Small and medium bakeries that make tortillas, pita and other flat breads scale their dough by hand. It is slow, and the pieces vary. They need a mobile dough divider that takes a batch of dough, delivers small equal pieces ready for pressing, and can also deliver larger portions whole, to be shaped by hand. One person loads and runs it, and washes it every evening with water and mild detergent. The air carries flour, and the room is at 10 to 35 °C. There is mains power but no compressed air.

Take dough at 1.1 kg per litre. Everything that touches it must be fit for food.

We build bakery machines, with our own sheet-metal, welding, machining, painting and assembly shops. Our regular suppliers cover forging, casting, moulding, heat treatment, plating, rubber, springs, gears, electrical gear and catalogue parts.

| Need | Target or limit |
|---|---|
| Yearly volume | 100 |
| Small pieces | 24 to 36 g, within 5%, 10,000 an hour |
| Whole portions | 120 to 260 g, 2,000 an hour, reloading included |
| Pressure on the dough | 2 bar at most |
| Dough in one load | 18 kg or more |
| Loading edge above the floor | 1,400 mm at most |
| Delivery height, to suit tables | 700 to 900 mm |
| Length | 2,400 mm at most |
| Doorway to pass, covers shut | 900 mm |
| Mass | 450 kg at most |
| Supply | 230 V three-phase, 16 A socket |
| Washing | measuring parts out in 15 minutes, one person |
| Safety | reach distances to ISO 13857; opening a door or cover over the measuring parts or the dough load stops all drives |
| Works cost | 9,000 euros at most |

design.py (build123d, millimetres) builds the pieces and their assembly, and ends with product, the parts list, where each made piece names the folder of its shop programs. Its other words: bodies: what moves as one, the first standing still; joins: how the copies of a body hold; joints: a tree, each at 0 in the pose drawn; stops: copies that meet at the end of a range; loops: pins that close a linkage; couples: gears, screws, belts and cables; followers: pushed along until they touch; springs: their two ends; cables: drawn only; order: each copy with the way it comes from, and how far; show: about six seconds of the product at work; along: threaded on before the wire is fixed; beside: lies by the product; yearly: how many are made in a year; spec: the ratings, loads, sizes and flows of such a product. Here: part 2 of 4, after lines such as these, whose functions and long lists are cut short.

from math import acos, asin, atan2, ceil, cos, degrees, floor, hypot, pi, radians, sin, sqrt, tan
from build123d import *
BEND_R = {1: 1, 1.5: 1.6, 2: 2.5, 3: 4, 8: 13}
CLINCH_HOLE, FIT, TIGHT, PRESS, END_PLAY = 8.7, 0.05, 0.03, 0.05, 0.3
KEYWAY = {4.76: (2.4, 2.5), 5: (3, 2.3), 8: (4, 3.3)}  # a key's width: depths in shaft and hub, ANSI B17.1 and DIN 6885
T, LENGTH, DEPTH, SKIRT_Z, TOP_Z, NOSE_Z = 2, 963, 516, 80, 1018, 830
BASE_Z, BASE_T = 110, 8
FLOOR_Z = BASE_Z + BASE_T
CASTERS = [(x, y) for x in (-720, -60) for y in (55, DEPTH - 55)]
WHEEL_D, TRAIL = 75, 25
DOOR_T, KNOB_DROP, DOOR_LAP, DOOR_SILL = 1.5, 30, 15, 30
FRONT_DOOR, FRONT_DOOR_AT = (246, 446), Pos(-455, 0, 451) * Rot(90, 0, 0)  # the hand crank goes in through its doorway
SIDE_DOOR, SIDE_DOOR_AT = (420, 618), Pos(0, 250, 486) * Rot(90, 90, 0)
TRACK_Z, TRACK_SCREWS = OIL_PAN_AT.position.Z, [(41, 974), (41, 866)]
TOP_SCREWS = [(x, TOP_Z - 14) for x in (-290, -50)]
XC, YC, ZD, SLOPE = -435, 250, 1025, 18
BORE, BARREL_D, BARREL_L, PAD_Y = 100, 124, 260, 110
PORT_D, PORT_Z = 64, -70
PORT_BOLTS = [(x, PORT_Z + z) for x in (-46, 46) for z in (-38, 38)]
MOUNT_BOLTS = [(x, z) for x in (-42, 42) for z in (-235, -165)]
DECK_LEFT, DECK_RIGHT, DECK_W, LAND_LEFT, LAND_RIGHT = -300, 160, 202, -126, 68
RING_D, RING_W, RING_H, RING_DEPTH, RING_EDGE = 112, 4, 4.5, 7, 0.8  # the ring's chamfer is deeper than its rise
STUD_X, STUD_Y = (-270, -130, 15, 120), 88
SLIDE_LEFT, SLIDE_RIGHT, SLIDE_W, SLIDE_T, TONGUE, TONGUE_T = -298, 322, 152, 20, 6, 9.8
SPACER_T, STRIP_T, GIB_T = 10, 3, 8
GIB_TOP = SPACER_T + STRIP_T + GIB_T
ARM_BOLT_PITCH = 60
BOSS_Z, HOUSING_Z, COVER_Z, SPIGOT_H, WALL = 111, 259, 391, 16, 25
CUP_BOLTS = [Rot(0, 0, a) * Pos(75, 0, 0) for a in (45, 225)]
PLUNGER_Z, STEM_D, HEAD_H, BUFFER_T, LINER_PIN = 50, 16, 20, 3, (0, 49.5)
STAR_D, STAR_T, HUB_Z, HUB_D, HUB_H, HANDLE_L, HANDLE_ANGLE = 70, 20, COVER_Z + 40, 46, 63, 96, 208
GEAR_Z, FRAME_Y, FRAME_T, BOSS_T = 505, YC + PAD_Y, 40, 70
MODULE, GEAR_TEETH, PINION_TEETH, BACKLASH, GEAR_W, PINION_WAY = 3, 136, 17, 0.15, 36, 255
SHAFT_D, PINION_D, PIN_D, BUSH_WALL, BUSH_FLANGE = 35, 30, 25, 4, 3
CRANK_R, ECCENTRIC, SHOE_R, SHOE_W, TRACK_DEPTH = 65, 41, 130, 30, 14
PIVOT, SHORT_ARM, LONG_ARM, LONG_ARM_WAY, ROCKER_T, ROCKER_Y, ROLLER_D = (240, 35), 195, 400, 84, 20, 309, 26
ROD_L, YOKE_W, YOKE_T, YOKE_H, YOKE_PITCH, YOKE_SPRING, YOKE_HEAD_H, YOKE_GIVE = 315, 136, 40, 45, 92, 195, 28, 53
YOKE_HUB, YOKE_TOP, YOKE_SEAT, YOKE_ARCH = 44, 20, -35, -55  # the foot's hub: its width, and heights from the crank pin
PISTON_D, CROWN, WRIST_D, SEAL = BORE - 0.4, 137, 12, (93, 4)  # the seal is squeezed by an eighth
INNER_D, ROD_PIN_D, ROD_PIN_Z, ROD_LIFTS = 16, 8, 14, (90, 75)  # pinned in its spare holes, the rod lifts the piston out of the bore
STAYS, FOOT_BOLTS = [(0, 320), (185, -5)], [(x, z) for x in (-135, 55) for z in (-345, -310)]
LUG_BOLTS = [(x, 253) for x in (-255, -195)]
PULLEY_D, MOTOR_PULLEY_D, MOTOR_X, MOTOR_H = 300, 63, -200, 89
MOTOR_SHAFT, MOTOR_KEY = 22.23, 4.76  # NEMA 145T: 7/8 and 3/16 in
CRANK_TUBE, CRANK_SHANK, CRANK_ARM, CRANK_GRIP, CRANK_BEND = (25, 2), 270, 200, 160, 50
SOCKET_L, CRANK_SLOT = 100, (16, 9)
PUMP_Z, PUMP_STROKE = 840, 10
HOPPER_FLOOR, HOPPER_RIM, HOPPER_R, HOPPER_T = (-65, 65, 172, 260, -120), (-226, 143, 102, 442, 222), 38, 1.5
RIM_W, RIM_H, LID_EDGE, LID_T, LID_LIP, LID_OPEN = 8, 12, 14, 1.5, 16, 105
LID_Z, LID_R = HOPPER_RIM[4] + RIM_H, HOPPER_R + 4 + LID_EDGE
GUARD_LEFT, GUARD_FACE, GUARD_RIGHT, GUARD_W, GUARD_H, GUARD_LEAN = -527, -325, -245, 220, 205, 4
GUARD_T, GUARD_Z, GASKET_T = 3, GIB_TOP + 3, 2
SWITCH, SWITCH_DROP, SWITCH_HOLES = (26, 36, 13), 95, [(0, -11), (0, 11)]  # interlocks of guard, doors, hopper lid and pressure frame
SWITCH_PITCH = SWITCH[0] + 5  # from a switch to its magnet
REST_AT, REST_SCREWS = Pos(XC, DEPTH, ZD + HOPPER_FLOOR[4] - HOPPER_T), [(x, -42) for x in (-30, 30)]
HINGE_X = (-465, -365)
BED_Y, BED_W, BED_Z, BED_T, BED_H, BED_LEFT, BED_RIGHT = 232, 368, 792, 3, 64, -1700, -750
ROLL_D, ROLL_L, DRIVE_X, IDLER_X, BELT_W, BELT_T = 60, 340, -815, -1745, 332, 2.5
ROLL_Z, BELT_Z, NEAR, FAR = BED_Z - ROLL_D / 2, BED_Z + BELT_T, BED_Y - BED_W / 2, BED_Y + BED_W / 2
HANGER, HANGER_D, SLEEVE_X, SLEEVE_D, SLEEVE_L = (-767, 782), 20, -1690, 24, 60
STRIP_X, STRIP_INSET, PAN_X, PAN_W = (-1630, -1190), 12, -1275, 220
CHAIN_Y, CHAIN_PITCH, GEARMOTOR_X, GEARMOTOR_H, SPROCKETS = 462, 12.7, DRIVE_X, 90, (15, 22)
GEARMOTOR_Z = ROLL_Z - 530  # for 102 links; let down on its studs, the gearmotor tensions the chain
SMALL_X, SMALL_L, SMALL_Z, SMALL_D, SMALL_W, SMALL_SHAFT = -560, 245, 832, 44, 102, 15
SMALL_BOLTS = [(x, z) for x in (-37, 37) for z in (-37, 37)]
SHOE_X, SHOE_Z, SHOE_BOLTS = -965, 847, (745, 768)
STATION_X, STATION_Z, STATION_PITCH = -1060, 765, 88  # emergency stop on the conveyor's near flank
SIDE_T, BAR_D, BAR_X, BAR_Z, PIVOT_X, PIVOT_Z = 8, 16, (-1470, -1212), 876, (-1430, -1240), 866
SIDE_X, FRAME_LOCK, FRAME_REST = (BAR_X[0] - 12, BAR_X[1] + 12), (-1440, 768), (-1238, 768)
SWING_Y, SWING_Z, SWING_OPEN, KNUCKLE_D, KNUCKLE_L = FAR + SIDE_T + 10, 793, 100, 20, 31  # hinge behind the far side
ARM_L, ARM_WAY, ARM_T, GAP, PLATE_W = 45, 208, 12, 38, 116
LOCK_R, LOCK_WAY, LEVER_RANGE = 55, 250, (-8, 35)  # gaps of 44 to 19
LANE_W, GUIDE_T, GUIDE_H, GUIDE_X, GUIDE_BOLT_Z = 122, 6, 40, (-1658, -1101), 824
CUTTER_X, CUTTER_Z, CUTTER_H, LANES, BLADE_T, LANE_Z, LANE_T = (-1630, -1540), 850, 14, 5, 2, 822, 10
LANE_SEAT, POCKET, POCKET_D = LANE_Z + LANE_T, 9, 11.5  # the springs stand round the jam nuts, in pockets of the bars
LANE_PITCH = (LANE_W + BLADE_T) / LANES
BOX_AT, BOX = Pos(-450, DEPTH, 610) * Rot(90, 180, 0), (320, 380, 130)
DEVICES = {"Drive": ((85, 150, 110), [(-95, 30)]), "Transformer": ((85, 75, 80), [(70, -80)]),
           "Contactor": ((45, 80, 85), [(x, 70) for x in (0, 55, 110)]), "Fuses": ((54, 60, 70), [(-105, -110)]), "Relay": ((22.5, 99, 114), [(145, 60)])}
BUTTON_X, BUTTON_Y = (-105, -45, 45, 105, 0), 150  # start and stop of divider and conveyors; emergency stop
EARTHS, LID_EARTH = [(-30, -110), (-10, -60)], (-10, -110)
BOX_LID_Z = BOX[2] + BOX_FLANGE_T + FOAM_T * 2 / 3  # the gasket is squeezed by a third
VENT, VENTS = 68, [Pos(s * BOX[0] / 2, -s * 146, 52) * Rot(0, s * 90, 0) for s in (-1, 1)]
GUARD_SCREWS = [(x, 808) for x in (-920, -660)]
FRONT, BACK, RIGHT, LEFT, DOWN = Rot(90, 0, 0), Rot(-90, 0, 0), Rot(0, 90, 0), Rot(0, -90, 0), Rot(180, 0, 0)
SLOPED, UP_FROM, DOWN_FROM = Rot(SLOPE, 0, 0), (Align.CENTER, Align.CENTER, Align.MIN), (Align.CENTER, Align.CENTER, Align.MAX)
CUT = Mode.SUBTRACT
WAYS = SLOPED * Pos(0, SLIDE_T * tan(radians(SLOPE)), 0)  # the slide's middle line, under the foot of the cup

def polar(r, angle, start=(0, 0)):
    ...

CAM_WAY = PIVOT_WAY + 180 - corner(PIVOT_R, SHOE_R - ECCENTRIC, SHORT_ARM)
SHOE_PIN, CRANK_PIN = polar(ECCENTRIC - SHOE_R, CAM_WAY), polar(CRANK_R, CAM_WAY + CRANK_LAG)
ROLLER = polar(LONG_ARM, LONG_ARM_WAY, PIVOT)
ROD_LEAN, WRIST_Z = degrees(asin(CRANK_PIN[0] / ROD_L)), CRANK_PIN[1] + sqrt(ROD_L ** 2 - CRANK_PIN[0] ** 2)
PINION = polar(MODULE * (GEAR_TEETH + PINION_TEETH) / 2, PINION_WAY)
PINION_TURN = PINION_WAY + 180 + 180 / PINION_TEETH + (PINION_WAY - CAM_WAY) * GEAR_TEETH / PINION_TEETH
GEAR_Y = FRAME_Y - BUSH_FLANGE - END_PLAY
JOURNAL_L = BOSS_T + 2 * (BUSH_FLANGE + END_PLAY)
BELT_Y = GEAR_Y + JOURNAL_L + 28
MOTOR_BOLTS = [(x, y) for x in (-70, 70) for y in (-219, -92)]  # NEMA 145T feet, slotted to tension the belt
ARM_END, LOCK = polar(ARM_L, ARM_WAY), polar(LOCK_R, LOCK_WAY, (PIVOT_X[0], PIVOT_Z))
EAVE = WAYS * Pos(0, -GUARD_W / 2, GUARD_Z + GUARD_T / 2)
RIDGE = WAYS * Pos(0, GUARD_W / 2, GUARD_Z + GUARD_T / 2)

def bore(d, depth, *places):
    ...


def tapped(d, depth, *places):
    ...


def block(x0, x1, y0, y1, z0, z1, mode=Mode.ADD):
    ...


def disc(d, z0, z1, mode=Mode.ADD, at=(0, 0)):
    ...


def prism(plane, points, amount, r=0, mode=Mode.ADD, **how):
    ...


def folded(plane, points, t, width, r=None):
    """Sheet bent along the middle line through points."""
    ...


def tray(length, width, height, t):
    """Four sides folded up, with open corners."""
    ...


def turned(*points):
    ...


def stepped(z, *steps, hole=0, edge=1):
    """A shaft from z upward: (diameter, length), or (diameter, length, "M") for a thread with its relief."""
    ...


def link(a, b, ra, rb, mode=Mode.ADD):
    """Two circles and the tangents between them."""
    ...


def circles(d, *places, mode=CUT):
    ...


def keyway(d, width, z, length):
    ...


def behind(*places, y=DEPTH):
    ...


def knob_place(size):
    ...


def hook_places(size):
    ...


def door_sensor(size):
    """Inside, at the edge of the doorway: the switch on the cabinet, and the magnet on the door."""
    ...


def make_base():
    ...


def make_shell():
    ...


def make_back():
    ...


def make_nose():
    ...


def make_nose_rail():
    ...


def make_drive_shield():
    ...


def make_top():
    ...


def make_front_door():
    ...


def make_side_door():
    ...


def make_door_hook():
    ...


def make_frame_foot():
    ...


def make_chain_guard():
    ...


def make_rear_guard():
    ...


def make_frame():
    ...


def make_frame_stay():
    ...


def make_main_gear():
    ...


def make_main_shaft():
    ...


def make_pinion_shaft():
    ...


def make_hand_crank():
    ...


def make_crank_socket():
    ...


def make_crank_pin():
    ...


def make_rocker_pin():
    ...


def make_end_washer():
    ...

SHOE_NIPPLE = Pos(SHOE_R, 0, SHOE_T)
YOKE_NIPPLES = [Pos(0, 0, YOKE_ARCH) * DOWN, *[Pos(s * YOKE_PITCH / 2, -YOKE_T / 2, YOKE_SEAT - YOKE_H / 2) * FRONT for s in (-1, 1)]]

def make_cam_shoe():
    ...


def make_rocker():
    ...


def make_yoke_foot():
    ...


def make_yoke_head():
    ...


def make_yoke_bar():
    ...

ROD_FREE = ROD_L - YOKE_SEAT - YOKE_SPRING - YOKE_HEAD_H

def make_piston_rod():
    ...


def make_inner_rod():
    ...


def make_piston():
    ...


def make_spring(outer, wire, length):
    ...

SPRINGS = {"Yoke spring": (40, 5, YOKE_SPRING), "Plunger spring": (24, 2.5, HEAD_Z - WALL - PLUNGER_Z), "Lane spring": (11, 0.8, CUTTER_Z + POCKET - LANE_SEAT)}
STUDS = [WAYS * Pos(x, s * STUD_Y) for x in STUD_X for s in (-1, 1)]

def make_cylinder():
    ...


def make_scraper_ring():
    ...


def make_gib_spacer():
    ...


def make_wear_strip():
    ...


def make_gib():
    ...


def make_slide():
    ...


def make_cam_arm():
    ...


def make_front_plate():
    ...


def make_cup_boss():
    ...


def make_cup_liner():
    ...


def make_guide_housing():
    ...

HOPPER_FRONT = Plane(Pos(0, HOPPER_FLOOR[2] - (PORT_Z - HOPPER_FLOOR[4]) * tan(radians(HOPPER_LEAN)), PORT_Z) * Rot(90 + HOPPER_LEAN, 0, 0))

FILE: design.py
def make_hopper_rim():
    with BuildPart() as p:
        x0, x1, y0, y1, z = HOPPER_RIM
        with BuildSketch(Plane.XY.offset(z)), Locations(((x0 + x1) / 2, (y0 + y1) / 2)):
            RectangleRounded(x1 - x0 + 2 * RIM_W, y1 - y0 + 2 * RIM_W, HOPPER_R + 4 + RIM_W)
            RectangleRounded(x1 - x0 - 8, y1 - y0 - 8, HOPPER_R + 4, mode=CUT)
        extrude(amount=RIM_H)
    return p.part

LID_HINGES = [Pos(x, HOPPER_RIM[3] + LID_EDGE + 1, LID_Z - 9) for x in (HOPPER_RIM[0] + 90, HOPPER_RIM[1] - 90)]
LID_SENSOR = [Pos(HOPPER_RIM[0] - out, 175 + y, LID_Z - 40) * Rot(90, -90, 0) for out, y in ((RIM_W + T, SWITCH_PITCH), (LID_EDGE, 0))]


def make_hopper_lid():
    with BuildPart() as p:
        x0, x1, y0, y1, _ = HOPPER_RIM
        with BuildSketch(Plane.XY.offset(LID_Z)), Locations(((x0 + x1) / 2, (y0 + y1) / 2)):
            RectangleRounded(x1 - x0 + 2 * LID_EDGE, y1 - y0 + 2 * LID_EDGE, LID_R)
        extrude(amount=LID_T)
    return p.part


def make_lid_lip():
    with BuildPart() as p:
        out, tangent = LID_EDGE - LID_T / 2, (LID_R - LID_T / 2) * tan(radians(22.5))
        left, right, front, rear = HOPPER_RIM[0] - out, HOPPER_RIM[1] + out, HOPPER_RIM[2] - out, HOPPER_RIM[3] + LID_EDGE - LID_R + tangent
        path = [(left, rear), (left, front), (right, front), (right, rear)]
        folded(Plane.XY.offset(LID_Z - LID_LIP), [polar(tangent + 3, 45, path[0]), *path, polar(tangent + 3, 135, path[-1])], LID_T, LID_LIP, LID_R - LID_T)
        with Locations(LID_SENSOR[1]):
            block(-SWITCH[0] / 2, SWITCH[0] / 2, -20, 30, -LID_T, 0)  # for the magnet
    return p.part


def make_switch_plate():
    with BuildPart() as p:
        block(-SWITCH[0] / 2, SWITCH[0] / 2, -20, 37, -T, 0)
    return p.part


def make_switch_pad():
    with BuildPart() as p:  # levels a switch with its magnet
        block(-SWITCH[0] / 2, SWITCH[0] / 2, -SWITCH[1] / 2, SWITCH[1] / 2, -SIDE_T, 0)
    return p.part


FLANGE_Y = PAD_Y + 0.8 * GASKET_T  # the gasket is squeezed by a fifth


def port_plate(t):
    with BuildPart() as p:
        with BuildSketch():
            RectangleRounded(BARREL_D, 104, 10)
            circles(PORT_D, (0, 0))
            circles(9, *[(x, z - PORT_Z) for x, z in PORT_BOLTS])
        extrude(amount=t)
    return p.part


def make_hopper_flange():
    return port_plate(8)


def make_hopper_gasket():
    return port_plate(GASKET_T)


def make_hopper_throat():
    with BuildPart() as p:
        with Locations(Pos(0, FLANGE_Y + 8, PORT_Z) * BACK):
            disc(PORT_D + 6, 0, 80)
            disc(PORT_D, 0, 80, CUT)
        split(bisect_by=HOPPER_FRONT.offset(HOPPER_T))
    return p.part


def make_hopper_rest():
    with BuildPart() as p:  # set up against the hopper's floor
        folded(Plane.YZ.offset(-50), [(-50, -1.5), (1.5, -1.5), (1.5, -58)], 3, 100)
        with BuildSketch(Plane.XZ), Locations(*REST_SCREWS):
            SlotOverall(13, 6.6, rotation=90)
        extrude(amount=-3, mode=CUT)
    return p.part


GUARD_WALL = Pos(EAVE.position) * Rot(90 - GUARD_LEAN, 0, 0)
HINGE_AT = Pos(RIDGE.position) * Pos(0, GUARD_T / 2 + 5, 6)
SWITCH_X = DECK_LEFT - 3 + SWITCH[0] / 2  # on the rear guard, which stays when the slide guard comes off
SWITCH_AT = Pos(SWITCH_X, PAD_Y + 4, HINGE_AT.position.Z - SWITCH_DROP) * BACK
MAGNET_AT = HINGE_AT * Pos(SWITCH_X - SWITCH_PITCH, SIDE_T - 3, -SWITCH_DROP) * BACK


def perforate(place, across, down, depth):
    bore(11, depth, *[place * Pos(25 * i + 12.5 * (k % 2), -21 * k) for k in range(down) for i in range(across)])


def make_slide_guard():
    with BuildPart() as p:
        t, eave, ridge, zone = GUARD_T, EAVE.position, RIDGE.position, BEND_R[GUARD_T] + GUARD_T
        foot = polar(GUARD_H, 270 - GUARD_LEAN, (eave.Y, eave.Z))
        folded(Plane.YZ.offset(GUARD_LEFT), [foot, (eave.Y, eave.Z), (ridge.Y, ridge.Z), (ridge.Y, ridge.Z - 30)], t, GUARD_FACE - GUARD_LEFT)
        with Locations(WAYS):
            block(GUARD_FACE, GUARD_RIGHT, zone - GUARD_W / 2, GUARD_W / 2 - zone - 4, GUARD_Z, GUARD_Z + t)
        folded(Plane(GUARD_WALL * Pos(GUARD_FACE, -22, 0) * FRONT), [(-5, 0), (6, 0), polar(24, -45, (6, 0))], t, GUARD_H - 22)
        with BuildSketch(Plane(WAYS).offset(GUARD_Z)):
            SlotCenterPoint((GUARD_RIGHT, 0), (-363, 0), 120)
            circles(9, *[(STUD_X[0], s * STUD_Y) for s in (-1, 1)], mode=Mode.ADD)
        extrude(amount=t, mode=CUT)
        perforate(GUARD_WALL * Pos(GUARD_LEFT + 16, -22, t / 2), 7, 9, t)
    return p.part


def make_slot_plate():
    with BuildPart() as p:  # under the guard's slot; it laps the slide's end at every stroke
        block(-440, SLIDE_LEFT + 8, -70, 70, GUARD_Z - T, GUARD_Z)
    return p.part


def make_guard_door():
    with BuildPart() as p:
        block(GUARD_LEFT, DECK_LEFT - 5, -195, -24, 0, T)
        perforate(Pos(GUARD_LEFT + 16, -52, T), 7, 7, T)
    return p.part


def make_guard_bracket():
    with BuildPart() as p:
        low, high = [(GUARD_WALL * Pos(0, -h, (GUARD_T + T) / 2)).position for h in (150, 125)]
        y, z = NEAR - YC, BED_Z + 8 + T / 2 - ZD
        folded(Plane.YZ.offset(GUARD_LEFT + 4), [(y + 3, z), (y + 26, z), (low.Y, low.Z), (high.Y, high.Z)], T, 20)
    return p.part


# Conveyors

SMALL_FAR = YC + SMALL_W / 2


def make_small_frame():
    with BuildPart() as p:
        y, top = (SMALL_W - T) / 2, (SMALL_D - T) / 2
        folded(Plane.YZ.offset(28 - SMALL_L), [(-y, -18), (-y, top), (y, top), (y, -18)], T, SMALL_L - 78)
        for side in (-1, 1):
            block(-SMALL_L - 18, 16, side * (y - T / 2), side * (y + T / 2), -18, top - 6)
        prism(Plane.XZ.offset(-y - T / 2), [(-150, -92), (-50, -92), (-20, -46), (46, -46), (46, 46), (-46, 46), (-46, 12), (-150, 12)], T)
        bore(SMALL_SHAFT + 2, T, *behind((0, 0), y=y + T / 2))
        bore(6.6, T, *behind(*SMALL_BOLTS, y=y + T / 2), Pos(0, -y - T / 2, 0) * FRONT)
        bore(11, T, *behind(*[(XC + x - SMALL_X, GEAR_Z + z - SMALL_Z) for x, z in LUG_BOLTS], y=y + T / 2))
        with BuildSketch(Plane.XZ), Locations((-SMALL_L, 0)):
            SlotOverall(16, 6.6)
        extrude(amount=SMALL_W, both=True, mode=CUT)
    return p.part


def make_conveyor_spacer():
    return tube(22, 12, FRAME_Y - SMALL_FAR)


def make_small_drive_roller():
    with BuildPart() as p:  # driven straight from the gearmotor
        stepped(0, (SMALL_D, SMALL_W - 8), hole=SMALL_SHAFT)
        bore(6, SMALL_D / 2, Pos(SMALL_D / 2, 0, 20) * RIGHT)
    return p.part


def make_stub_axle():
    with BuildPart() as p:  # carries the drive roller's front end
        stepped(0, (12 - FIT, 24), edge=0.5)
        tapped(6, 14, DOWN)
    return p.part


def make_small_idler():
    with BuildPart() as p:
        stepped(0, (SMALL_D, SMALL_W - 2 * T - 1), hole=12.2)
    return p.part


def tie_bar(d, length, screw=6):
    with BuildPart() as p:
        stepped(0, (d, length), edge=0.5)
        tapped(screw, 2 * screw + 2, DOWN, (0, 0, length))
    return p.part


def make_small_axle():
    return tie_bar(12, SMALL_W - 2 * T)


STRIP_SCREWS = [(x, y) for x in STRIP_X for y in (NEAR + STRIP_INSET, FAR - STRIP_INSET)]
SHOE_SCREWS = [(SHOE_X, z) for z in SHOE_BOLTS]
BEARING_BOLTS = [(DRIVE_X + s * 28, ROLL_Z) for s in (-1, 1)]
STATION_SCREWS = [(STATION_X + s * STATION_PITCH / 2, STATION_Z) for s in (-1, 1)]

FRAME_SENSOR = [Pos(SIDE_X[1] - 16, NEAR - SIDE_T, BED_Z - BED_H + SWITCH[0] / 2 + k * SWITCH_PITCH) * FRONT * Rot(0, 0, 90)
                for k in (0, 1)]  # the switch on the conveyor, and the magnet above it on the pressure frame

def make_conveyor_frame():
    with BuildPart() as p:
        near, far, top, low = NEAR + BED_T / 2, FAR - BED_T / 2, BED_Z - BED_T / 2, BED_Z - BED_H
        folded(Plane.YZ.offset(BED_LEFT), [(near, low), (near, top), (far, top), (far, low)], BED_T, DRIVE_X - 42 - BED_LEFT)
        for y in (NEAR + BED_T, FAR):
            with BuildSketch(Plane.XZ.offset(-y)):
                Polygon(*[(DRIVE_X + x, low + z) for x, z in ((-42, 0), (-30, 0), (-14, -16), (24, -16), (40, 0))], (BED_RIGHT, low), (BED_RIGHT, BED_Z + 8),
                        (BED_RIGHT - 34, BED_Z + 8), (DRIVE_X + 20, BED_Z - 10), (DRIVE_X - 42, BED_Z - 10), align=None)  # inside the nose
                SlotCenterPoint((DRIVE_X, BED_Z), (DRIVE_X, ROLL_Z), 19, mode=CUT)
            extrude(amount=BED_T)
            bore(CLINCH_HOLE, BED_T, *behind(*BEARING_BOLTS, y=y))
            bore(HANGER_D + 0.5, BED_T, *behind(HANGER, y=y))
        bore(CLINCH_HOLE, BED_T, *behind(*SHOE_SCREWS, y=FAR), *behind(FRAME_LOCK, y=NEAR + BED_T))
        bore(6, BED_T, *behind(FRAME_REST, y=NEAR + BED_T))
        bore(6.4, BED_T, *behind(*STATION_SCREWS, y=NEAR + BED_T))
        bore(6.4, BED_T, *[(x, y, BED_Z) for x, y in STRIP_SCREWS])
    return p.part


def tube(d, hole, length):
    with BuildPart() as p:
        disc(d, 0, length)
        disc(hole, 0, length, CUT)
    return p.part


def make_hanger_bar():
    return tie_bar(HANGER_D, DEPTH, 10)


def make_front_spacer():
    return tube(25, 21, NEAR - T - 0.5)


def make_rear_spacer():
    return tube(25, 21, DEPTH - T - FAR - 0.5)


def make_holder_sleeve():
    return tube(SLEEVE_D, 13, SLEEVE_L)


def make_roller_holder():
    with BuildPart() as p:
        stepped(-18, (SLEEVE_D, 54))
        tapped(12, 18, (0, 0, 36))
        bore(12, SLEEVE_D, Pos(0, -SLEEVE_D / 2, 0) * FRONT)
        bore(6, 18, Pos(0, 0, -18) * DOWN)
    return p.part


def make_idler_axle():
    with BuildPart() as p:
        end = (BED_W - ROLL_L) / 2 + SLEEVE_D
        stepped(-ROLL_L / 2 - end, (12 - FIT, end - 2), (17.01, 12), (20, ROLL_L - 20), (17.01, 12), (12 - FIT, end - 2))
    return p.part


def make_idler_roller():
    with BuildPart() as p:
        stepped(-ROLL_L / 2, (ROLL_D, ROLL_L), hole=30)
        bore(34.99, 10, Pos(0, 0, ROLL_L / 2), Pos(0, 0, -ROLL_L / 2) * DOWN)
    return p.part


def make_drive_roller():
    with BuildPart() as p:
        stepped(-BED_W / 2 - 22, (17, (BED_W - ROLL_L) / 2 + 22), (ROLL_D, ROLL_L), (17, CHAIN_Y + 8 - BED_Y - ROLL_L / 2))
        keyway(17, 5, CHAIN_Y - BED_Y - 7, 20)
    return p.part


def make_belt_guide():
    with BuildPart() as p:
        with BuildSketch():
            RectangleRounded(STRIP_X[1] - STRIP_X[0] + 30, 26, 4)
            circles(5.5, *[(s * (STRIP_X[1] - STRIP_X[0]) / 2, -4) for s in (-1, 1)])
        extrude(amount=T)
    return p.part


def make_pan_support():
    with BuildPart() as p:
        folded(Plane.XZ.offset(-BED_W / 2 - 8), [(16, -T / 2), (T / 2, -T / 2), (T / 2, -31), (24, -31)], T, BED_W + 16)
    return p.part


def make_crumb_pan():
    with BuildPart() as p:
        tray(PAN_W - 12, BED_W + 16, 14, 1)
    return p.part


def make_belt_scraper():
    with BuildPart() as p:
        a, b = BED_W / 2 - BED_T, BELT_W / 2 + 3
        prism(Plane.XY, [(-a, -14), (a, -14), (a, 24), (b, 24), (b, 0), (-b, 0), (-b, 24), (-a, 24)], T)
    return p.part


def make_settling_plate():
    with BuildPart() as p:
        folded(Plane.XZ.offset(-100), [(-90, 50), (-22, 0), (22, 0), (60, 32)], 3, 200)
        folded(Plane.YZ.offset(-15), [(90, 0), (FAR - YC + 1.5, 0), (FAR - YC + 1.5, SHOE_BOLTS[0] - SHOE_Z - 12)], 3, 30)
        bore(6.6, 3, *behind(*[(0, z - SHOE_Z) for z in SHOE_BOLTS], y=FAR - YC + 3))
    return p.part


# Pressure frame and cutter

def side_plate(foot):
    a, b = SIDE_X
    prism(Plane.XY, [(a, foot), (a + 62, foot), (a + 62, 813), (b - 64, 813), (b - 64, foot), (b, foot), (b, BAR_Z + 12), (b - 56, BAR_Z + 12), (b - 76, 842),
                     (a + 90, 842), (a + 68, BAR_Z + 12), (a, BAR_Z + 12)], SIDE_T, 8)
    bore(6.6, SIDE_T, *[(x, BAR_Z, SIDE_T) for x in BAR_X])
    bore(BAR_D + 0.3, SIDE_T, *[(x, PIVOT_Z, SIDE_T) for x in PIVOT_X])


def make_pressure_side():
    with BuildPart() as p:
        side_plate(756)
        bore(8, SIDE_T, (*LOCK, SIDE_T))
        with BuildSketch():  # its feet drop over the wing screw and onto the stud
            for (x, z), drop in ((FRAME_LOCK, 0), (FRAME_REST, 0.5)):
                SlotCenterPoint((x, z - 20), (x, z - drop), 7)
        extrude(amount=SIDE_T, mode=CUT)
    return p.part


def make_hinge_side():
    with BuildPart() as p:
        side_plate(SWING_Z - 5)
    return p.part


def make_hinge_knuckle():
    return tube(KNUCKLE_D, 8.3, KNUCKLE_L)


def make_hinge_lug():
    with BuildPart() as p:  # the open frame leans on its top edge
        r, flank = KNUCKLE_D / 2, FAR - SWING_Y
        crest = polar(r, 180 - SWING_OPEN)
        tail = polar(36, 90 - SWING_OPEN, crest)
        with BuildSketch():
            Polygon((flank, -48), (flank + 10, -48), (tail[0], tail[1] - 10), tail, crest, (0, -8), (flank, -8), align=None)
            Circle(r - 0.5)
            circles(8 - TIGHT, (0, 0))
        extrude(amount=SIDE_T)
    return p.part


def make_spacer_bar():
    return tie_bar(BAR_D, BED_W)


PIVOT_L = BED_W + 2 * SIDE_T + 28


def make_pivot_bar():
    with BuildPart() as p:
        stepped(-PIVOT_L / 2, (BAR_D, PIVOT_L))
    return p.part


def bar_hub(t, way):
    """The bore for a bar and the tapped hole for the screw that grips it."""
    bore(BAR_D + TIGHT, t, (0, 0, t))
    bore(6, 15, Rot(0, 0, way) * Pos(15, 0, t / 2) * RIGHT)


def make_pivot_arm():
    with BuildPart() as p:
        with BuildSketch():
            link((0, 0), ARM_END, 15, 9)
            circles(8 - TIGHT, ARM_END)
        extrude(amount=ARM_T)
        bar_hub(ARM_T, 90)
    return p.part


def make_collar():
    with BuildPart() as p:
        stepped(0, (30, ARM_T), edge=0.5)
        bar_hub(ARM_T, 90)
    return p.part


def make_gap_lever():
    with BuildPart() as p:
        first, last = LOCK_WAY - LEVER_RANGE[1], LOCK_WAY - LEVER_RANGE[0]
        with BuildSketch():
            link((0, 0), polar(110, 210), 15, 8)
            Polygon((0, 0), polar(LOCK_R, 210), polar(LOCK_R, last), align=None)
            link((0, 0), polar(LOCK_R, last), 15, 14)
            SlotArc(CenterArc((0, 0), LOCK_R, 210, last - 210), 28)
            SlotArc(CenterArc((0, 0), LOCK_R, first + 0.25, last - first - 0.5), 8.6, mode=CUT)
        extrude(amount=ARM_T)
        bar_hub(ARM_T, 90)
    return p.part


def make_pressure_plate():
    with BuildPart() as p:
        y, pin = (PLATE_W - T) / 2, PIVOT_Z + ARM_END[1] - BELT_Z - GAP
        folded(Plane.XZ.offset(-y + 6), [(-1485, T / 2), (-1190, T / 2), (-1155, 17)], T, 2 * y - 12)
        for x in PIVOT_X:
            folded(Plane.YZ.offset(x + ARM_END[0] - 12), [(-y, pin + 8), (-y, T / 2), (y, T / 2), (y, pin + 8)], T, 24)
            bore(8.3, PLATE_W, Pos(x + ARM_END[0], -PLATE_W / 2, pin) * FRONT)
    return p.part


def make_dough_guide():
    with BuildPart() as p:
        prism(Plane.XY, [(x, BELT_Z + 2 + h) for x, h in ((GUIDE_X[0], 0), (GUIDE_X[1], 0), (GUIDE_X[1], GUIDE_H), (GUIDE_X[0], GUIDE_H))], GUIDE_T, 3)
        bore(6, GUIDE_T, *[(x, GUIDE_BOLT_Z, GUIDE_T) for x in BAR_X + CUTTER_X])
    return p.part


def make_guide_mount():
    with BuildPart() as p:
        with BuildSketch():
            link((0, 0), (0, GUIDE_BOLT_Z - BAR_Z), 15, 11)
            circles(6.6, (0, GUIDE_BOLT_Z - BAR_Z))
        extrude(amount=10)
        bar_hub(10, 90)
    return p.part


LANE_Y = [(k - (LANES - 1) / 2) * LANE_PITCH for k in range(LANES)]
OUTSIDE = LANE_W / 2 + GUIDE_T


def make_cutter_bar():
    with BuildPart() as p:
        a, low = OUTSIDE + 10, GUIDE_BOLT_Z - CUTTER_Z - 9
        prism(Plane.XY.offset(-10), [(-a, low), (-OUTSIDE, low), (-OUTSIDE, 0), (OUTSIDE, 0), (OUTSIDE, low), (a, low), (a, CUTTER_H), (-a, CUTTER_H)], 20)
        bore(5.5, CUTTER_H, *behind(*[(y, 0) for y in LANE_Y], y=CUTTER_H))
        with Locations(*[Pos(y, 0, 0) * BACK for y in LANE_Y]):  # drilled pockets for the springs
            disc(POCKET_D, 0, POCKET, CUT)
            with Locations((0, 0, POCKET)):
                Cone(POCKET_D / 2, 0, 0.3 * POCKET_D, align=UP_FROM, mode=CUT)
        bore(6.6, 10, *[Pos(s * a, low + 9, 0) * Rot(0, s * 90, 0) for s in (-1, 1)])
    return p.part


BLADE_X, BLADE_BEVEL = (CUTTER_X[0] - 28, CUTTER_X[1] + 36), 15


def make_blade():
    with BuildPart() as p:
        low, high, back, tip = BELT_Z + 1, CUTTER_Z + 8, *BLADE_X
        notches = [point for x in reversed(CUTTER_X) for point in ((x + 10.1, high), (x + 10.1, CUTTER_Z), (x - 10.1, CUTTER_Z), (x - 10.1, high))]
        prism(Plane.XY.offset(-BLADE_T / 2), [(back, low + 16), (back + 16, low), (tip, low), (tip, high), *notches, (back, high)], BLADE_T)
        for side in (-1, 1):
            prism(Plane.XZ.offset(-high), [(tip, side * 0.15), (tip, side * 3), polar(10, 180 - side * BLADE_BEVEL, (tip, side * 0.15))], high - low, mode=CUT)
    return p.part


def make_lane_plate():
    with BuildPart() as p:
        a, b = CUTTER_X[0] - 20, CUTTER_X[1] + 42  # its turned-up toe rides onto the log
        prism(Plane.XZ, [(a, 0), (b - 30, 0), (b, 22), (b, 27), (b - 6, 27), (b - 28, LANE_T), (a, LANE_T)], 10, both=True)
        bore(5, LANE_T, *[(x, 0, LANE_T) for x in CUTTER_X])
    return p.part


# Bought parts

HEXAGON = {4: (7, 2.8, 3.2), 5: (8, 3.5, 4.7), 6: (10, 4, 5.2), 8: (13, 5.3, 6.8), 10: (16, 6.4, 8.4), 12: (18, 7.5, 10.8), 16: (24, 10, 14.8)}


def hexagon(flats, height):
    with BuildSketch() as head:
        RegularPolygon(flats / 2, 6, major_radius=False)
    extrude(head.sketch, height)


def make_screw(kind, d, length):
    with BuildPart() as p:
        if kind == "hex":
            hexagon(*HEXAGON[d][:2])
        if kind == "cap":
            disc({5: 8.5, 10: 16}[d], 0, d)
        if kind == "button":
            turned((0, 0), (rim := {4: 7.6, 5: 9.5, 6: 10.5}[d], 0), (rim, 0.2 * d), (0.75 * d, 0.55 * d), (0, 0.55 * d))
        if kind == "thumb":
            disc(16, 0, 28)
        if kind == "wing":
            disc(2 * d, 0, d + 1)
            prism(Plane.XZ, [(x * d / 6, z * d / 6) for x, z in ((-5, 2), (5, 2), (15, 10), (11, 16), (0, 7), (-11, 16), (-15, 10))], d / 5, both=True)
        disc(d, -length, 0)
    return p.part


def make_nut(d, height=None, flats=None):
    with BuildPart() as p:
        hexagon(flats or HEXAGON[d][0], height := height or HEXAGON[d][2])
        disc(d, 0, height, CUT)
    return p.part


def make_ring(hole, *steps):
    """Bushes, washers, pins and bearing rings: (diameter, from, to)."""
    with BuildPart() as p:
        for step in steps:
            disc(*step)
        if hole:
            disc(hole, -100, 100, CUT)
    return p.part


def make_bush(d):
    return make_ring(d, (d + 2 * BUSH_WALL, -30, 0), (d + 4 * BUSH_WALL, 0, BUSH_FLANGE))


def make_o_ring(inside, cord):
    with BuildPart() as p:
        Torus((inside + cord) / 2, cord / 2)
    return p.part


def make_key(width, height, length):
    with BuildPart() as p:
        with BuildSketch(Plane((0, 0, 0), x_dir=(0, 0, 1), z_dir=(1, 0, 0))):
            SlotOverall(length, width)
        extrude(amount=height)
    return p.part


def make_caster(brake):
    with BuildPart() as p:
        disc(12, 0, 25)
        disc(62, -14, 0)
        for y in (-15, 18):
            prism(Plane.XZ.offset(-y), [(-30, -12), (24, -12), (10 - TRAIL, WHEEL_D / 2 - BASE_Z - 9), (-12 - TRAIL, WHEEL_D / 2 - BASE_Z - 9)], 3)
        with Locations(Pos(-TRAIL, 0, WHEEL_D / 2 - BASE_Z) * FRONT):
            disc(10, -20, 20)
        if brake:
            folded(Plane.XZ.offset(-16), [(-20, -13), (-36, -14), (-48, -35), (-82, -76), (-110, -76)], 3, 32)  # the pedal swings under the skirt
    return p.part


def make_motor(d, height, shaft):
    """Foot-mounted, with its shaft along y; the origin lies on the shaft, in the plane of the belt."""
    with BuildPart() as p:
        with Locations(BACK):
            disc(d, -330, -35)
            disc(d - 10, -345, -330)
            disc(shaft + 0.1, -75, -35, CUT)
        block(-95, 95, -240, -72, -height, 8 - height)
        block(-45, 45, -230, -82, -height, 0)
        block(-40, 40, -230, -140, 0, d / 2 + 35)
        with BuildSketch(Plane.XY.offset(-height)), Locations(*MOTOR_BOLTS):
            SlotOverall(45, 9)
        extrude(amount=8, mode=CUT)
    return p.part


def make_keyed_shaft(d, key, z0, z1):
    with BuildPart() as p:
        disc(d, z0, z1)
        block(0, d / 2 + KEYWAY[key][1] - 0.2, -key / 2, key / 2, z1 - 28, z1 - 2)
    return p.part


def hub_bore(d, key, hub, z):
    disc(d, -60, 60, CUT)
    block(0, d / 2 + KEYWAY[key][1], -key / 2, key / 2, -60, 60, CUT)
    bore(6, hub / 2, Pos(0, hub / 2, z) * BACK)


def make_pulley(d, shaft, key):
    with BuildPart() as p:
        turned((0, -28), (shaft + 24, -28), (shaft + 24, -10), (d + 4, -10), (d + 4, -5), (d - 18, -1.15), (d - 18, 1.15), (d + 4, 5), (d + 4, 10), (0, 10))
        if d > 200:
            with PolarLocations(d * 0.27, 6):
                Cylinder(d * 0.11, 20, mode=CUT)
        hub_bore(shaft, key, shaft + 24, -19)
    return p.part


def sprocket_r(teeth):
    return CHAIN_PITCH / 2 / sin(pi / teeth)


def make_sprocket(teeth, shaft, key):
    with BuildPart() as p:
        with BuildSketch(Plane.XY.offset(-3.5)):
            Circle(sprocket_r(teeth) + 3)
            with PolarLocations(sprocket_r(teeth) + 1, teeth):
                Circle(4.3, mode=CUT)
        extrude(amount=7)
        disc(shaft + 24, -20, 0)
        hub_bore(shaft, key, shaft + 24, -13)
    return p.part


def make_band(a, b, ra, rb, thickness, width, teeth=0):
    with BuildPart() as p:
        with BuildSketch():
            link(a, b, ra + thickness, rb + thickness)
            link(a, b, ra - teeth, rb - teeth, CUT)
        extrude(amount=width / 2, both=True)
        if teeth:
            with BuildSketch():
                link(a, b, ra, rb)
            extrude(amount=3.8, both=True, mode=CUT)
    return p.part


def make_v_belt(a, b, ra, rb):
    with BuildPart() as p:
        for side in (-1, 1):
            with BuildPart(mode=Mode.PRIVATE) as flank:
                for out, z in ((-6, 2.2), (2, 5)):
                    with BuildSketch(Plane.XY.offset(side * z)):
                        link(a, b, ra + out, rb + out)
                loft(ruled=True)
            if side < 0:
                add(make_band(a, b, ra - 6, rb - 6, 8, 10))
            add(flank.part, mode=CUT)
    return p.part


def make_flange_bearing():
    with BuildPart() as p:
        with BuildSketch():
            for side in (-1, 1):
                link((0, 0), (side * 28, 0), 23, 7.5)
                circles(7, (side * 28, 0))
        extrude(amount=7)
        disc(42, 0, 14)
        disc(24.2, 0, 14, CUT)
    return p.part


def make_bearing_insert():
    with BuildPart() as p:
        add(make_ring(17, (24, 1, 14.5), (29, 14.5, 22.5)))
        bore(5, 14.5, Pos(14.5, 0, 18.5) * RIGHT)
    return p.part


def make_small_gearmotor():
    with BuildPart() as p:
        block(-45, 45, -45, 45, -60, 0)
        disc(90, -195, -60)
        bore(SMALL_SHAFT + 0.2, 30, (0, 0))
        bore(6, 14, *SMALL_BOLTS)
    return p.part


def make_oil_pump():
    with BuildPart() as p:
        disc(44, 0, 105)
        block(-16, 16, -42, 42, 0, 12)
        bore(14.1, 60, (0, 0, 105))
        bore(6, 12, *[(0, s * 32, 12) for s in (-1, 1)])
    return p.part


def make_device(size):
    with BuildPart() as p:
        Box(*size, align=UP_FROM)
        Box(20, size[1] + 30, 4, align=UP_FROM)
        bore(5.5, 4, *[(0, s * (size[1] / 2 + 8), 4) for s in (-1, 1)])
    return p.part


def make_vent(depth):
    with BuildPart() as p:
        Box(VENT + 12, VENT + 12, 8, align=UP_FROM)
        Box(VENT - 0.4, VENT - 0.4, depth, align=DOWN_FROM)
        prism(Plane.XZ, [(-VENT / 2 - 0.6, -T - 0.1), (1 - VENT / 2, -T - 6), (VENT / 2 - 1, -T - 6), (VENT / 2 + 0.6, -T - 0.1)], 8, both=True)
    return p.part


def make_switch():
    with BuildPart() as p:
        Box(*SWITCH, align=UP_FROM)
        bore(4.5, SWITCH[2], *[(x, y, SWITCH[2]) for x, y in SWITCH_HOLES])
        bore(6, 1, *[Pos(at) * DOWN for at in SWITCH_HOLES])
    return p.part


def make_stop_station():
    with BuildPart() as p:
        block(-34, 34, 0, 64, -36, 30)
        block(-STATION_PITCH / 2 - 8, STATION_PITCH / 2 + 8, 0, 4, -10, 10)
        disc(29, 30, 48, at=(0, 32))
        disc(40, 48, 60, at=(0, 32))
        bore(5.5, 4, *behind(*[(s * STATION_PITCH / 2, 0) for s in (-1, 1)], y=4))
    return p.part


def make_lock_pin(grip):
    with BuildPart() as p:
        turned((0, -grip - 8), (ROD_PIN_D - FIT, -grip - 8), (ROD_PIN_D - FIT, 0), (13, 0), (13, 12), (20, 16), (20, 20), (6, 20), (6, 24), (0, 24))
        with Locations(*[(s * 3.2, 0, -grip - 1.4) for s in (-1, 1)]):
            Sphere(1.5)
    return p.part


def make_grease_nipple():
    with BuildPart() as p:
        hexagon(7, 3)
        turned((0, -5.5), (6, -5.5), (6, 3), (4.5, 4), (4.5, 6), (6.5, 7.5), (6.5, 9), (4, 11), (0, 11))
    return p.part


def make_lug():
    with BuildPart() as p:
        disc(10, 0, 0.8)
        block(-2, 2, -10, 0, 0, 0.8)
        block(-2, 2, -16, -8, 0, 4)
        disc(5.3, 0, 0.8, CUT)
    return p.part


def make_plug():
    with BuildPart() as p:
        turned((0, 0), (24, 0), (60, 30), (60, 90), (0, 90))
        with Locations((0, 0, 90)), PolarLocations(14, 4):
            Box(2, 8, 22, align=UP_FROM)
    return p.part


def make_gland():
    with BuildPart() as p:
        hexagon(19, 3.5)
        disc(15.2, 3.5, 5.5)
        turned((0, 5.5), (21.2, 5.5), (21.2, 19), (15.2, 25), (0, 25))
        disc(16, -8, 0)
        disc(10, -8, 25, CUT)
    return p.part


def make_pump_plunger():
    with BuildPart() as p:
        disc(14, -60, 0)
        Sphere(7)
    return p.part


def make_hinge_half(pin):
    """A weld-on hinge along x."""
    with BuildPart() as p:
        with Locations(RIGHT):
            if pin:
                disc(10, -28, -0.2)
                disc(5, -1, 29)
                disc(9, 28.2, 30)
            else:
                disc(10, 0, 28)
                disc(5.1, 0, 28, CUT)
        block(-28, -0.2, -5, -3, -22, 0) if pin else block(0, 28, -3, 0, -38, -3)
    return p.part


def make_friction_hinge(base):
    """A weld-on hinge along x; its leaf lies between the knuckles of its base."""
    with BuildPart() as p:
        if base:
            with Locations(RIGHT):
                disc(10, -35, 35)
            block(-35, 35, -7, 0, -3, 5)
            with Locations(Rot(-LID_OPEN, 0, 0)):
                block(-35, 35, -1, 3, 0, 11)
            block(-20.2, 20.2, -20, 20, -20, 20, CUT)
        else:
            block(-20, 20, -6, -1, 0, 9)
        with Locations(RIGHT):
            disc(5 if base else 10, -21 if base else -20, 21 if base else 20)
            if not base:
                disc(5.06, -20, 20, CUT)
    return p.part


def shaft_at(point, y):
    """Something on an axis that runs toward the front, at a place from the main shaft."""
    return Pos(XC + point[0], y, GEAR_Z + point[1]) * FRONT


def up(z):
    return Pos(0, 0, z)


def under(z):
    return Pos(0, 0, z) * DOWN


def copies(piece, places):
    return [place * piece for place in places]


if __name__ == "__main__":
    deck_at = Pos(XC, YC, ZD)
    slope_at = deck_at * WAYS
    gear_at = shaft_at((0, 0), GEAR_Y) * Rot(0, 0, CAM_WAY)

    pinion_at = shaft_at(PINION, GEAR_Y) * Rot(0, 0, PINION_TURN)
    pulley_at = pinion_at * under(-JOURNAL_L - 28)

    motor_at, gearmotor_at = Pos(MOTOR_X, BELT_Y, FLOOR_Z + MOTOR_H), Pos(GEARMOTOR_X, CHAIN_Y, GEARMOTOR_Z)
    yoke_at = Pos(XC + CRANK_PIN[0], YC, GEAR_Z + CRANK_PIN[1]) * Rot(0, -ROD_LEAN, 0)
    yoke_bars = [yoke_at * Pos(s * YOKE_PITCH / 2, 0, YOKE_SEAT) for s in (-1, 1)]
    piston_at = Pos(XC, YC, GEAR_Z + WRIST_Z)
    head_at, shoe_at = yoke_at * up(ROD_L - ROD_FREE), gear_at * Pos(ECCENTRIC, 0, GEAR_W - TRACK_DEPTH + 0.2)
    ends = [gear_at * under(-JOURNAL_L), shaft_at(CRANK_PIN, YC - YOKE_T / 2 - END_PLAY), shaft_at(PIVOT, ROCKER_Y - ROCKER_T - END_PLAY)]
    journals = lambda centre: [shaft_at(centre, FRAME_Y), shaft_at(centre, FRAME_Y + BOSS_T) * DOWN]
    gib_places = lambda z, t: [slope_at * Pos(0, -STUD_Y, z + t) * DOWN, slope_at * Pos(0, STUD_Y, z)]
    studs = [deck_at * at for at in STUDS]
    nut_heights = [GUARD_Z + GUARD_T] * 2 + [GIB_TOP + T, GIB_TOP] * 3
    handle_at = deck_at * up(HUB_Z) * Rot(0, 0, HANDLE_ANGLE)
    port_at = deck_at * Pos(0, PAD_Y, PORT_Z) * BACK
    hinges = [deck_at * HINGE_AT * Pos(x, 0, 0) for x in HINGE_X]
    doors = [(FRONT_DOOR_AT, FRONT_DOOR), (SIDE_DOOR_AT, SIDE_DOOR)]
    casters = [Pos(x, y, BASE_Z) for x, y in CASTERS]
    edge_way = LONG_ARM_WAY - degrees(acos((38 - 20) / LONG_ARM))
    pump_x = XC + PIVOT[0] + (38 + 7 - sin(radians(edge_way)) * (PUMP_Z - GEAR_Z - PIVOT[1])) / cos(radians(edge_way))
    small_at = Pos(SMALL_X, YC, SMALL_Z)
    small_motor_at = Pos(SMALL_X, SMALL_FAR, SMALL_Z) * FRONT
    small_idler_at = small_at * Pos(-SMALL_L, 0, 0) * FRONT
    roller_at, idler_at = Pos(DRIVE_X, BED_Y, ROLL_Z) * BACK, Pos(IDLER_X, BED_Y, ROLL_Z) * BACK
    sprocket_at = Pos(DRIVE_X, CHAIN_Y, ROLL_Z) * BACK
    faces = lambda x, z, out=0: [Pos(x, NEAR - out, z) * FRONT, Pos(x, FAR + out, z) * BACK]
    holder_y = (NEAR - SLEEVE_D / 2, FAR + SLEEVE_D / 2)
    idler_bearings = [idler_at * up(-ROLL_L / 2), idler_at * under(ROLL_L / 2)]
    lane_faces = lambda x, z, y: [Pos(x, YC - y, z) * FRONT, Pos(x, YC + y, z) * BACK]
    flat_pair = lambda x, z, y, t: [Pos(x, YC - y, z) * FRONT, Pos(x, YC + y + t, z) * FRONT]
    arms = [place for x in PIVOT_X for place in flat_pair(x, PIVOT_Z, PLATE_W / 2 - T - 0.5 - ARM_T, ARM_T)]
    lever_at = Pos(PIVOT_X[0], NEAR - SIDE_T, PIVOT_Z) * FRONT
    collars = [Pos(PIVOT_X[1], NEAR - SIDE_T - 0.5, PIVOT_Z) * FRONT, *[Pos(x, FAR + SIDE_T + 0.5 + ARM_T, PIVOT_Z) * FRONT for x in PIVOT_X]]
    mounts = [place for x in BAR_X for place in flat_pair(x, BAR_Z, OUTSIDE, 10)]
    lanes = [Pos(x, YC + y, 0) for y in LANE_Y for x in CUTTER_X]
    both_ends = lambda place: [place * Rot(0, 0, a) for a in (0, 180)]
    swing_ends = [Pos(x, SWING_Y, SWING_Z) * Rot(90, 90, 0) for x in (SIDE_X[0] + 4, SIDE_X[1] - 4)]
    pin_ends = [swing_ends[0], swing_ends[1] * DOWN]
    track_screws, rest_screws = [Pos(0, y, z) * RIGHT for y, z in TRACK_SCREWS], [REST_AT * at for at in behind(*REST_SCREWS, y=0)]
    cabinet_screws = behind(*TOP_SCREWS, y=DEPTH + T) + track_screws + behind(*GUARD_SCREWS)
    cabinet_screws += [at * up(3) for at in rest_screws]
    sheet_nuts = [at * under(-T) for at in [at * knob_place(size) for at, size in doors] + behind(*TOP_SCREWS) + rest_screws]
    sheet_nuts += [at * under(-T - 3) for at in track_screws + behind(*GUARD_SCREWS)]
    lock_at = faces(*FRAME_LOCK)[0]
    bed_nuts = [at * under(-BED_T) for at in [at for x, z in BEARING_BOLTS for at in faces(x, z)] + behind(*SHOE_SCREWS, y=FAR) + [lock_at]]
    motor_bolts = [motor_at * Pos(x, y, 8 - MOTOR_H) for x, y in MOTOR_BOLTS]
    jacks = [gearmotor_at * Pos(x, y, -GEARMOTOR_H) for x, y in MOTOR_BOLTS]
    jack_faces = [at * DOWN for at in jacks] + [at * up(8) for at in jacks]
    hanger_ends = [Pos(HANGER[0], 0, HANGER[1]) * FRONT, *behind(HANGER)]
    wrist_at = piston_at * Pos(0, 40, 0) * FRONT
    guard_sensor = [deck_at * SWITCH_AT, deck_at * MAGNET_AT]
    sensors = [[at * place for place in door_sensor(size)] for at, size in doors] + [[deck_at * place for place in LID_SENSOR], FRAME_SENSOR]
    switch_studs = [at * Pos(hole) for pair in [*sensors, guard_sensor] for at in pair for hole in SWITCH_HOLES]
    earths = [*[BOX_AT * Pos(x, y, T) for x, y in EARTHS], BOX_AT * Pos(*LID_EARTH) * under(BOX_LID_Z)]
    buttons = [BOX_AT * Pos(x, BUTTON_Y, BOX_LID_Z + T) for x in BUTTON_X]
    devices = lambda kind: copies(make_device(DEVICES[kind][0]), [BOX_AT * Pos(x, y, T) for x, y in DEVICES[kind][1]])
    hub_screw = lambda place, shaft, length, z: place * Pos(0, shaft / 2 + length, z) * BACK
    set_screw = lambda d, length: make_ring(0, (d, -length, 0))
    pin = lambda d, length: make_ring(0, (d, 0, length))
    m6x12, m6x16, m5x12 = make_screw("button", 6, 12), make_screw("hex", 6, 16), make_screw("button", 5, 12)
    clinch, small_clinch = make_ring(6, (CLINCH_HOLE, -0.9, 0), (11, 0, 4)), make_ring(5, (6.4, -0.9, 0), (8.7, 0, 2))
    m6x16_button = make_screw("button", 6, 16)

    assembly = Compound(children=[
        up(BASE_Z) * make_base(),  # Base
        make_shell(),  # Shell
        make_back(),  # Back
        make_nose(),  # Nose
        make_nose_rail(),  # Nose rail
        make_drive_shield(),  # Drive shield
        make_top(),  # Top
        Pos(XC, FRAME_Y, FLOOR_Z) * make_frame_foot(),  # Frame foot
        FRONT_DOOR_AT * make_front_door(),  # Front door
        SIDE_DOOR_AT * make_side_door(),  # Side door
        *copies(make_screw("thumb", 6, 12), [at * knob_place(size) * up(DOOR_T) for at, size in doors]),  # Door knob
        *copies(make_door_hook(), [at * hook for at, size in doors for hook in hook_places(size)]),  # Door hook
        *copies(clinch, sheet_nuts),  # Clinch nut
        *copies(m6x12, cabinet_screws),  # Cabinet screw with thread lock
        make_chain_guard(),  # Chain guard
        make_rear_guard(),  # Rear guard
        *copies(make_caster(True), casters[:2]),  # Brake caster
        *copies(make_caster(False), casters[2:]),  # Swivel caster
        *copies(wheel := make_ring(10.2, (WHEEL_D, -14, 14)), [at * Pos(-TRAIL, 0, WHEEL_D / 2 - BASE_Z) * FRONT for at in casters[:2]]),  # Brake wheel
        *copies(wheel, [at * Pos(-TRAIL, 0, WHEEL_D / 2 - BASE_Z) * FRONT for at in casters[2:]]),  # Swivel wheel
        *copies(make_nut(12, 14.4), [at * up(BASE_T) for at in casters]),  # Caster nut
        shaft_at((0, 0), FRAME_Y) * make_frame(),  # Frame
        *copies(make_screw("hex", 12, 35), [shaft_at(at, FRAME_Y - 8) for at in FOOT_BOLTS]),  # Foot bolt with thread lock
        *copies(make_frame_stay(), [shaft_at(at, FRAME_Y + BOSS_T) * DOWN for at in STAYS]),  # Frame stay
        *copies(m10x20 := make_screw("hex", 10, 20), [shaft_at(at, DEPTH) * DOWN for at in STAYS]),  # Stay bolt with thread lock
        *copies(make_bush(SHAFT_D), journals((0, 0))),  # Main bush
        *copies(make_bush(PINION_D), journals(PINION)),  # Pinion bush
        gear_at * make_main_gear(),  # Main gear
        gear_at * make_main_shaft(),  # Main shaft
        pinion_at * make_pinion_shaft(),  # Pinion shaft
        pinion_at * Pos(-16, 0, 62) * RIGHT * pin(8, 32),  # Cranking pin
        (crank_at := Pos(-880, DEPTH + 45, CRANK_TUBE[0] / 2)) * make_hand_crank(),  # Hand crank
        crank_at * Pos(-SOCKET_L, 0) * make_crank_socket(),  # Crank socket
        pinion_at * Pos(25 / 2 - KEYWAY[8][0], 0, -JOURNAL_L - 21) * make_key(8, 7, 32),  # Pulley key
        pulley_at * make_pulley(PULLEY_D, 25, 8),  # Driven pulley
        motor_at * make_motor(160, MOTOR_H, MOTOR_SHAFT),  # Motor
        motor_at * BACK * make_keyed_shaft(MOTOR_SHAFT, MOTOR_KEY, -70, 10),  # Motor shaft
        motor_at * BACK * make_pulley(MOTOR_PULLEY_D, MOTOR_SHAFT, MOTOR_KEY),  # Motor pulley
        *copies(set_screw(6, 12), [hub_screw(pulley_at, 25, 12, -19), hub_screw(motor_at * BACK, MOTOR_SHAFT, 12, -19)]),  # Pulley screw with thread lock
        shaft_at((0, 0), BELT_Y) * make_v_belt(PINION, (MOTOR_X - XC, FLOOR_Z + MOTOR_H - GEAR_Z), PULLEY_D / 2, MOTOR_PULLEY_D / 2),  # V-belt
        *copies(make_ring(8.4, (16, 0, 1.6)), motor_bolts + jack_faces),  # Motor washer
        *copies(make_screw("hex", 8, 20), [at * up(1.6) for at in motor_bolts]),  # Motor bolt
        *copies(set_screw(8, 60), [Pos(at.position.X, at.position.Y, BASE_Z + 60) for at in jacks]),  # Jack stud with thread lock
        *copies(make_nut(8), [at * up(1.6) for at in jack_faces]),  # Jack nut
        shaft_at(CRANK_PIN, GEAR_Y - GEAR_W) * make_crank_pin(),  # Crank pin
        shaft_at(PIVOT, FRAME_Y) * make_rocker_pin(),  # Rocker pin
        *copies(make_end_washer(), ends),  # End washer
        *copies(m10x20, [at * up(4) for at in ends]),  # End bolt with thread lock
        shoe_at * make_cam_shoe(),  # Cam shoe
        shaft_at(SHOE_PIN, ROCKER_Y + 20) * pin(16, 40),  # Shoe pin
        shaft_at(PIVOT, ROCKER_Y) * make_rocker(),  # Rocker
        shaft_at(PIVOT, ROCKER_Y) * make_ring(PINION_D, (PINION_D + 2 * BUSH_WALL, 0, ROCKER_T)),  # Rocker bush
        shaft_at(ROLLER, ROCKER_Y - ROCKER_T) * make_ring(0, (12, -18, 0), (20, 0, 4), (ROLLER_D, 4, 20)),  # Cam roller with thread lock
        yoke_at * make_yoke_foot(),  # Yoke foot
        *copies(make_grease_nipple(), [*[yoke_at * at for at in YOKE_NIPPLES], shoe_at * SHOE_NIPPLE]),  # Grease nipple
        head_at * make_yoke_head(),  # Yoke head
        *copies(make_yoke_bar(), yoke_bars),  # Yoke bar
        *copies(make_spring(*SPRINGS["Yoke spring"]), yoke_bars),  # Yoke spring
        *copies(make_nut(16, 19.6), [at * under(-YOKE_H) for at in yoke_bars]),  # Yoke nut
        head_at * make_inner_rod(),  # Inner rod
        head_at * make_piston_rod(),  # Piston rod
        head_at * Pos(0, -YOKE_T / 2, -ROD_PIN_Z) * FRONT * make_lock_pin(YOKE_T),  # Head pin
        head_at * Pos(0, -12.5, ROD_PIN_Z) * FRONT * make_lock_pin(25),  # Rod pin
        piston_at * FRONT * make_ring(WRIST_D + FIT, (WRIST_D + 2, -10, 10)),  # Wrist bush
        piston_at * make_piston(),  # Piston
        wrist_at * make_ring(0, (17, -3, 0), (WRIST_D, 0, 80.3), (9, 80.3, 81.5), (WRIST_D, 81.5, 85)),  # Wrist pin
        wrist_at * up(80.35) * make_ring(9, (18.5, 0, 1.1)),  # Wrist clip
        piston_at * up(21.7) * make_o_ring(*SEAL),  # Piston seal
        deck_at * make_cylinder(),  # Cylinder
        *copies(make_screw("hex", 10, 55), [deck_at * at for at in behind(*MOUNT_BOLTS, y=PAD_Y + FRAME_T - 3)]),  # Cylinder bolt
        deck_at * SLOPED * up(-(RING_DEPTH + RING_H) / 2) * make_o_ring(RING_D + 1, 3),  # Deck seal
        deck_at * SLOPED * up(-RING_H) * make_scraper_ring(),  # Scraper ring
        *copies(make_gib_spacer(), gib_places(0, SPACER_T)),  # Gib spacer
        *copies(make_wear_strip(), gib_places(SPACER_T, STRIP_T)),  # Wear strip
        *copies(make_gib(), gib_places(SPACER_T + STRIP_T, GIB_T)),  # Gib
        *copies(set_screw(8, 50), [at * up(38) for at in studs[:2]]),  # Guard stud with thread lock
        *copies(set_screw(8, 45), [at * up(33) for at in studs[2:]]),  # Gib stud with thread lock
        *copies(make_ring(8.4, (16, GIB_TOP, GUARD_Z)), studs[:2]),  # Guard spacer
        *copies(make_nut(8, 9.2), [at * up(z) for at, z in zip(studs, nut_heights)]),  # Gib nut
        deck_at * make_front_plate(),  # Front plate
        slope_at * make_slide(),  # Slide
        slope_at * SLOPED.inverse() * Pos(ROLLER[0], 0, 0) * make_cam_arm(),  # Cam arm
        *copies(make_screw("hex", 12, 35), [slope_at * Pos(ROLLER[0] + s * ARM_BOLT_PITCH / 2, 0, SLIDE_T) for s in (-1, 1)]),  # Slide bolt
        deck_at * make_cup_boss(),  # Cup boss
        deck_at * make_cup_liner(),  # Cup liner
        deck_at * Pos(*LINER_PIN, BOSS_Z - 13) * pin(5, 20),  # Liner pin
        deck_at * make_guide_housing(),  # Guide housing
        *copies(make_screw("cap", 10, 35), [deck_at * up(BOSS_Z + 20) * at for at in CUP_BOLTS]),  # Cup screw
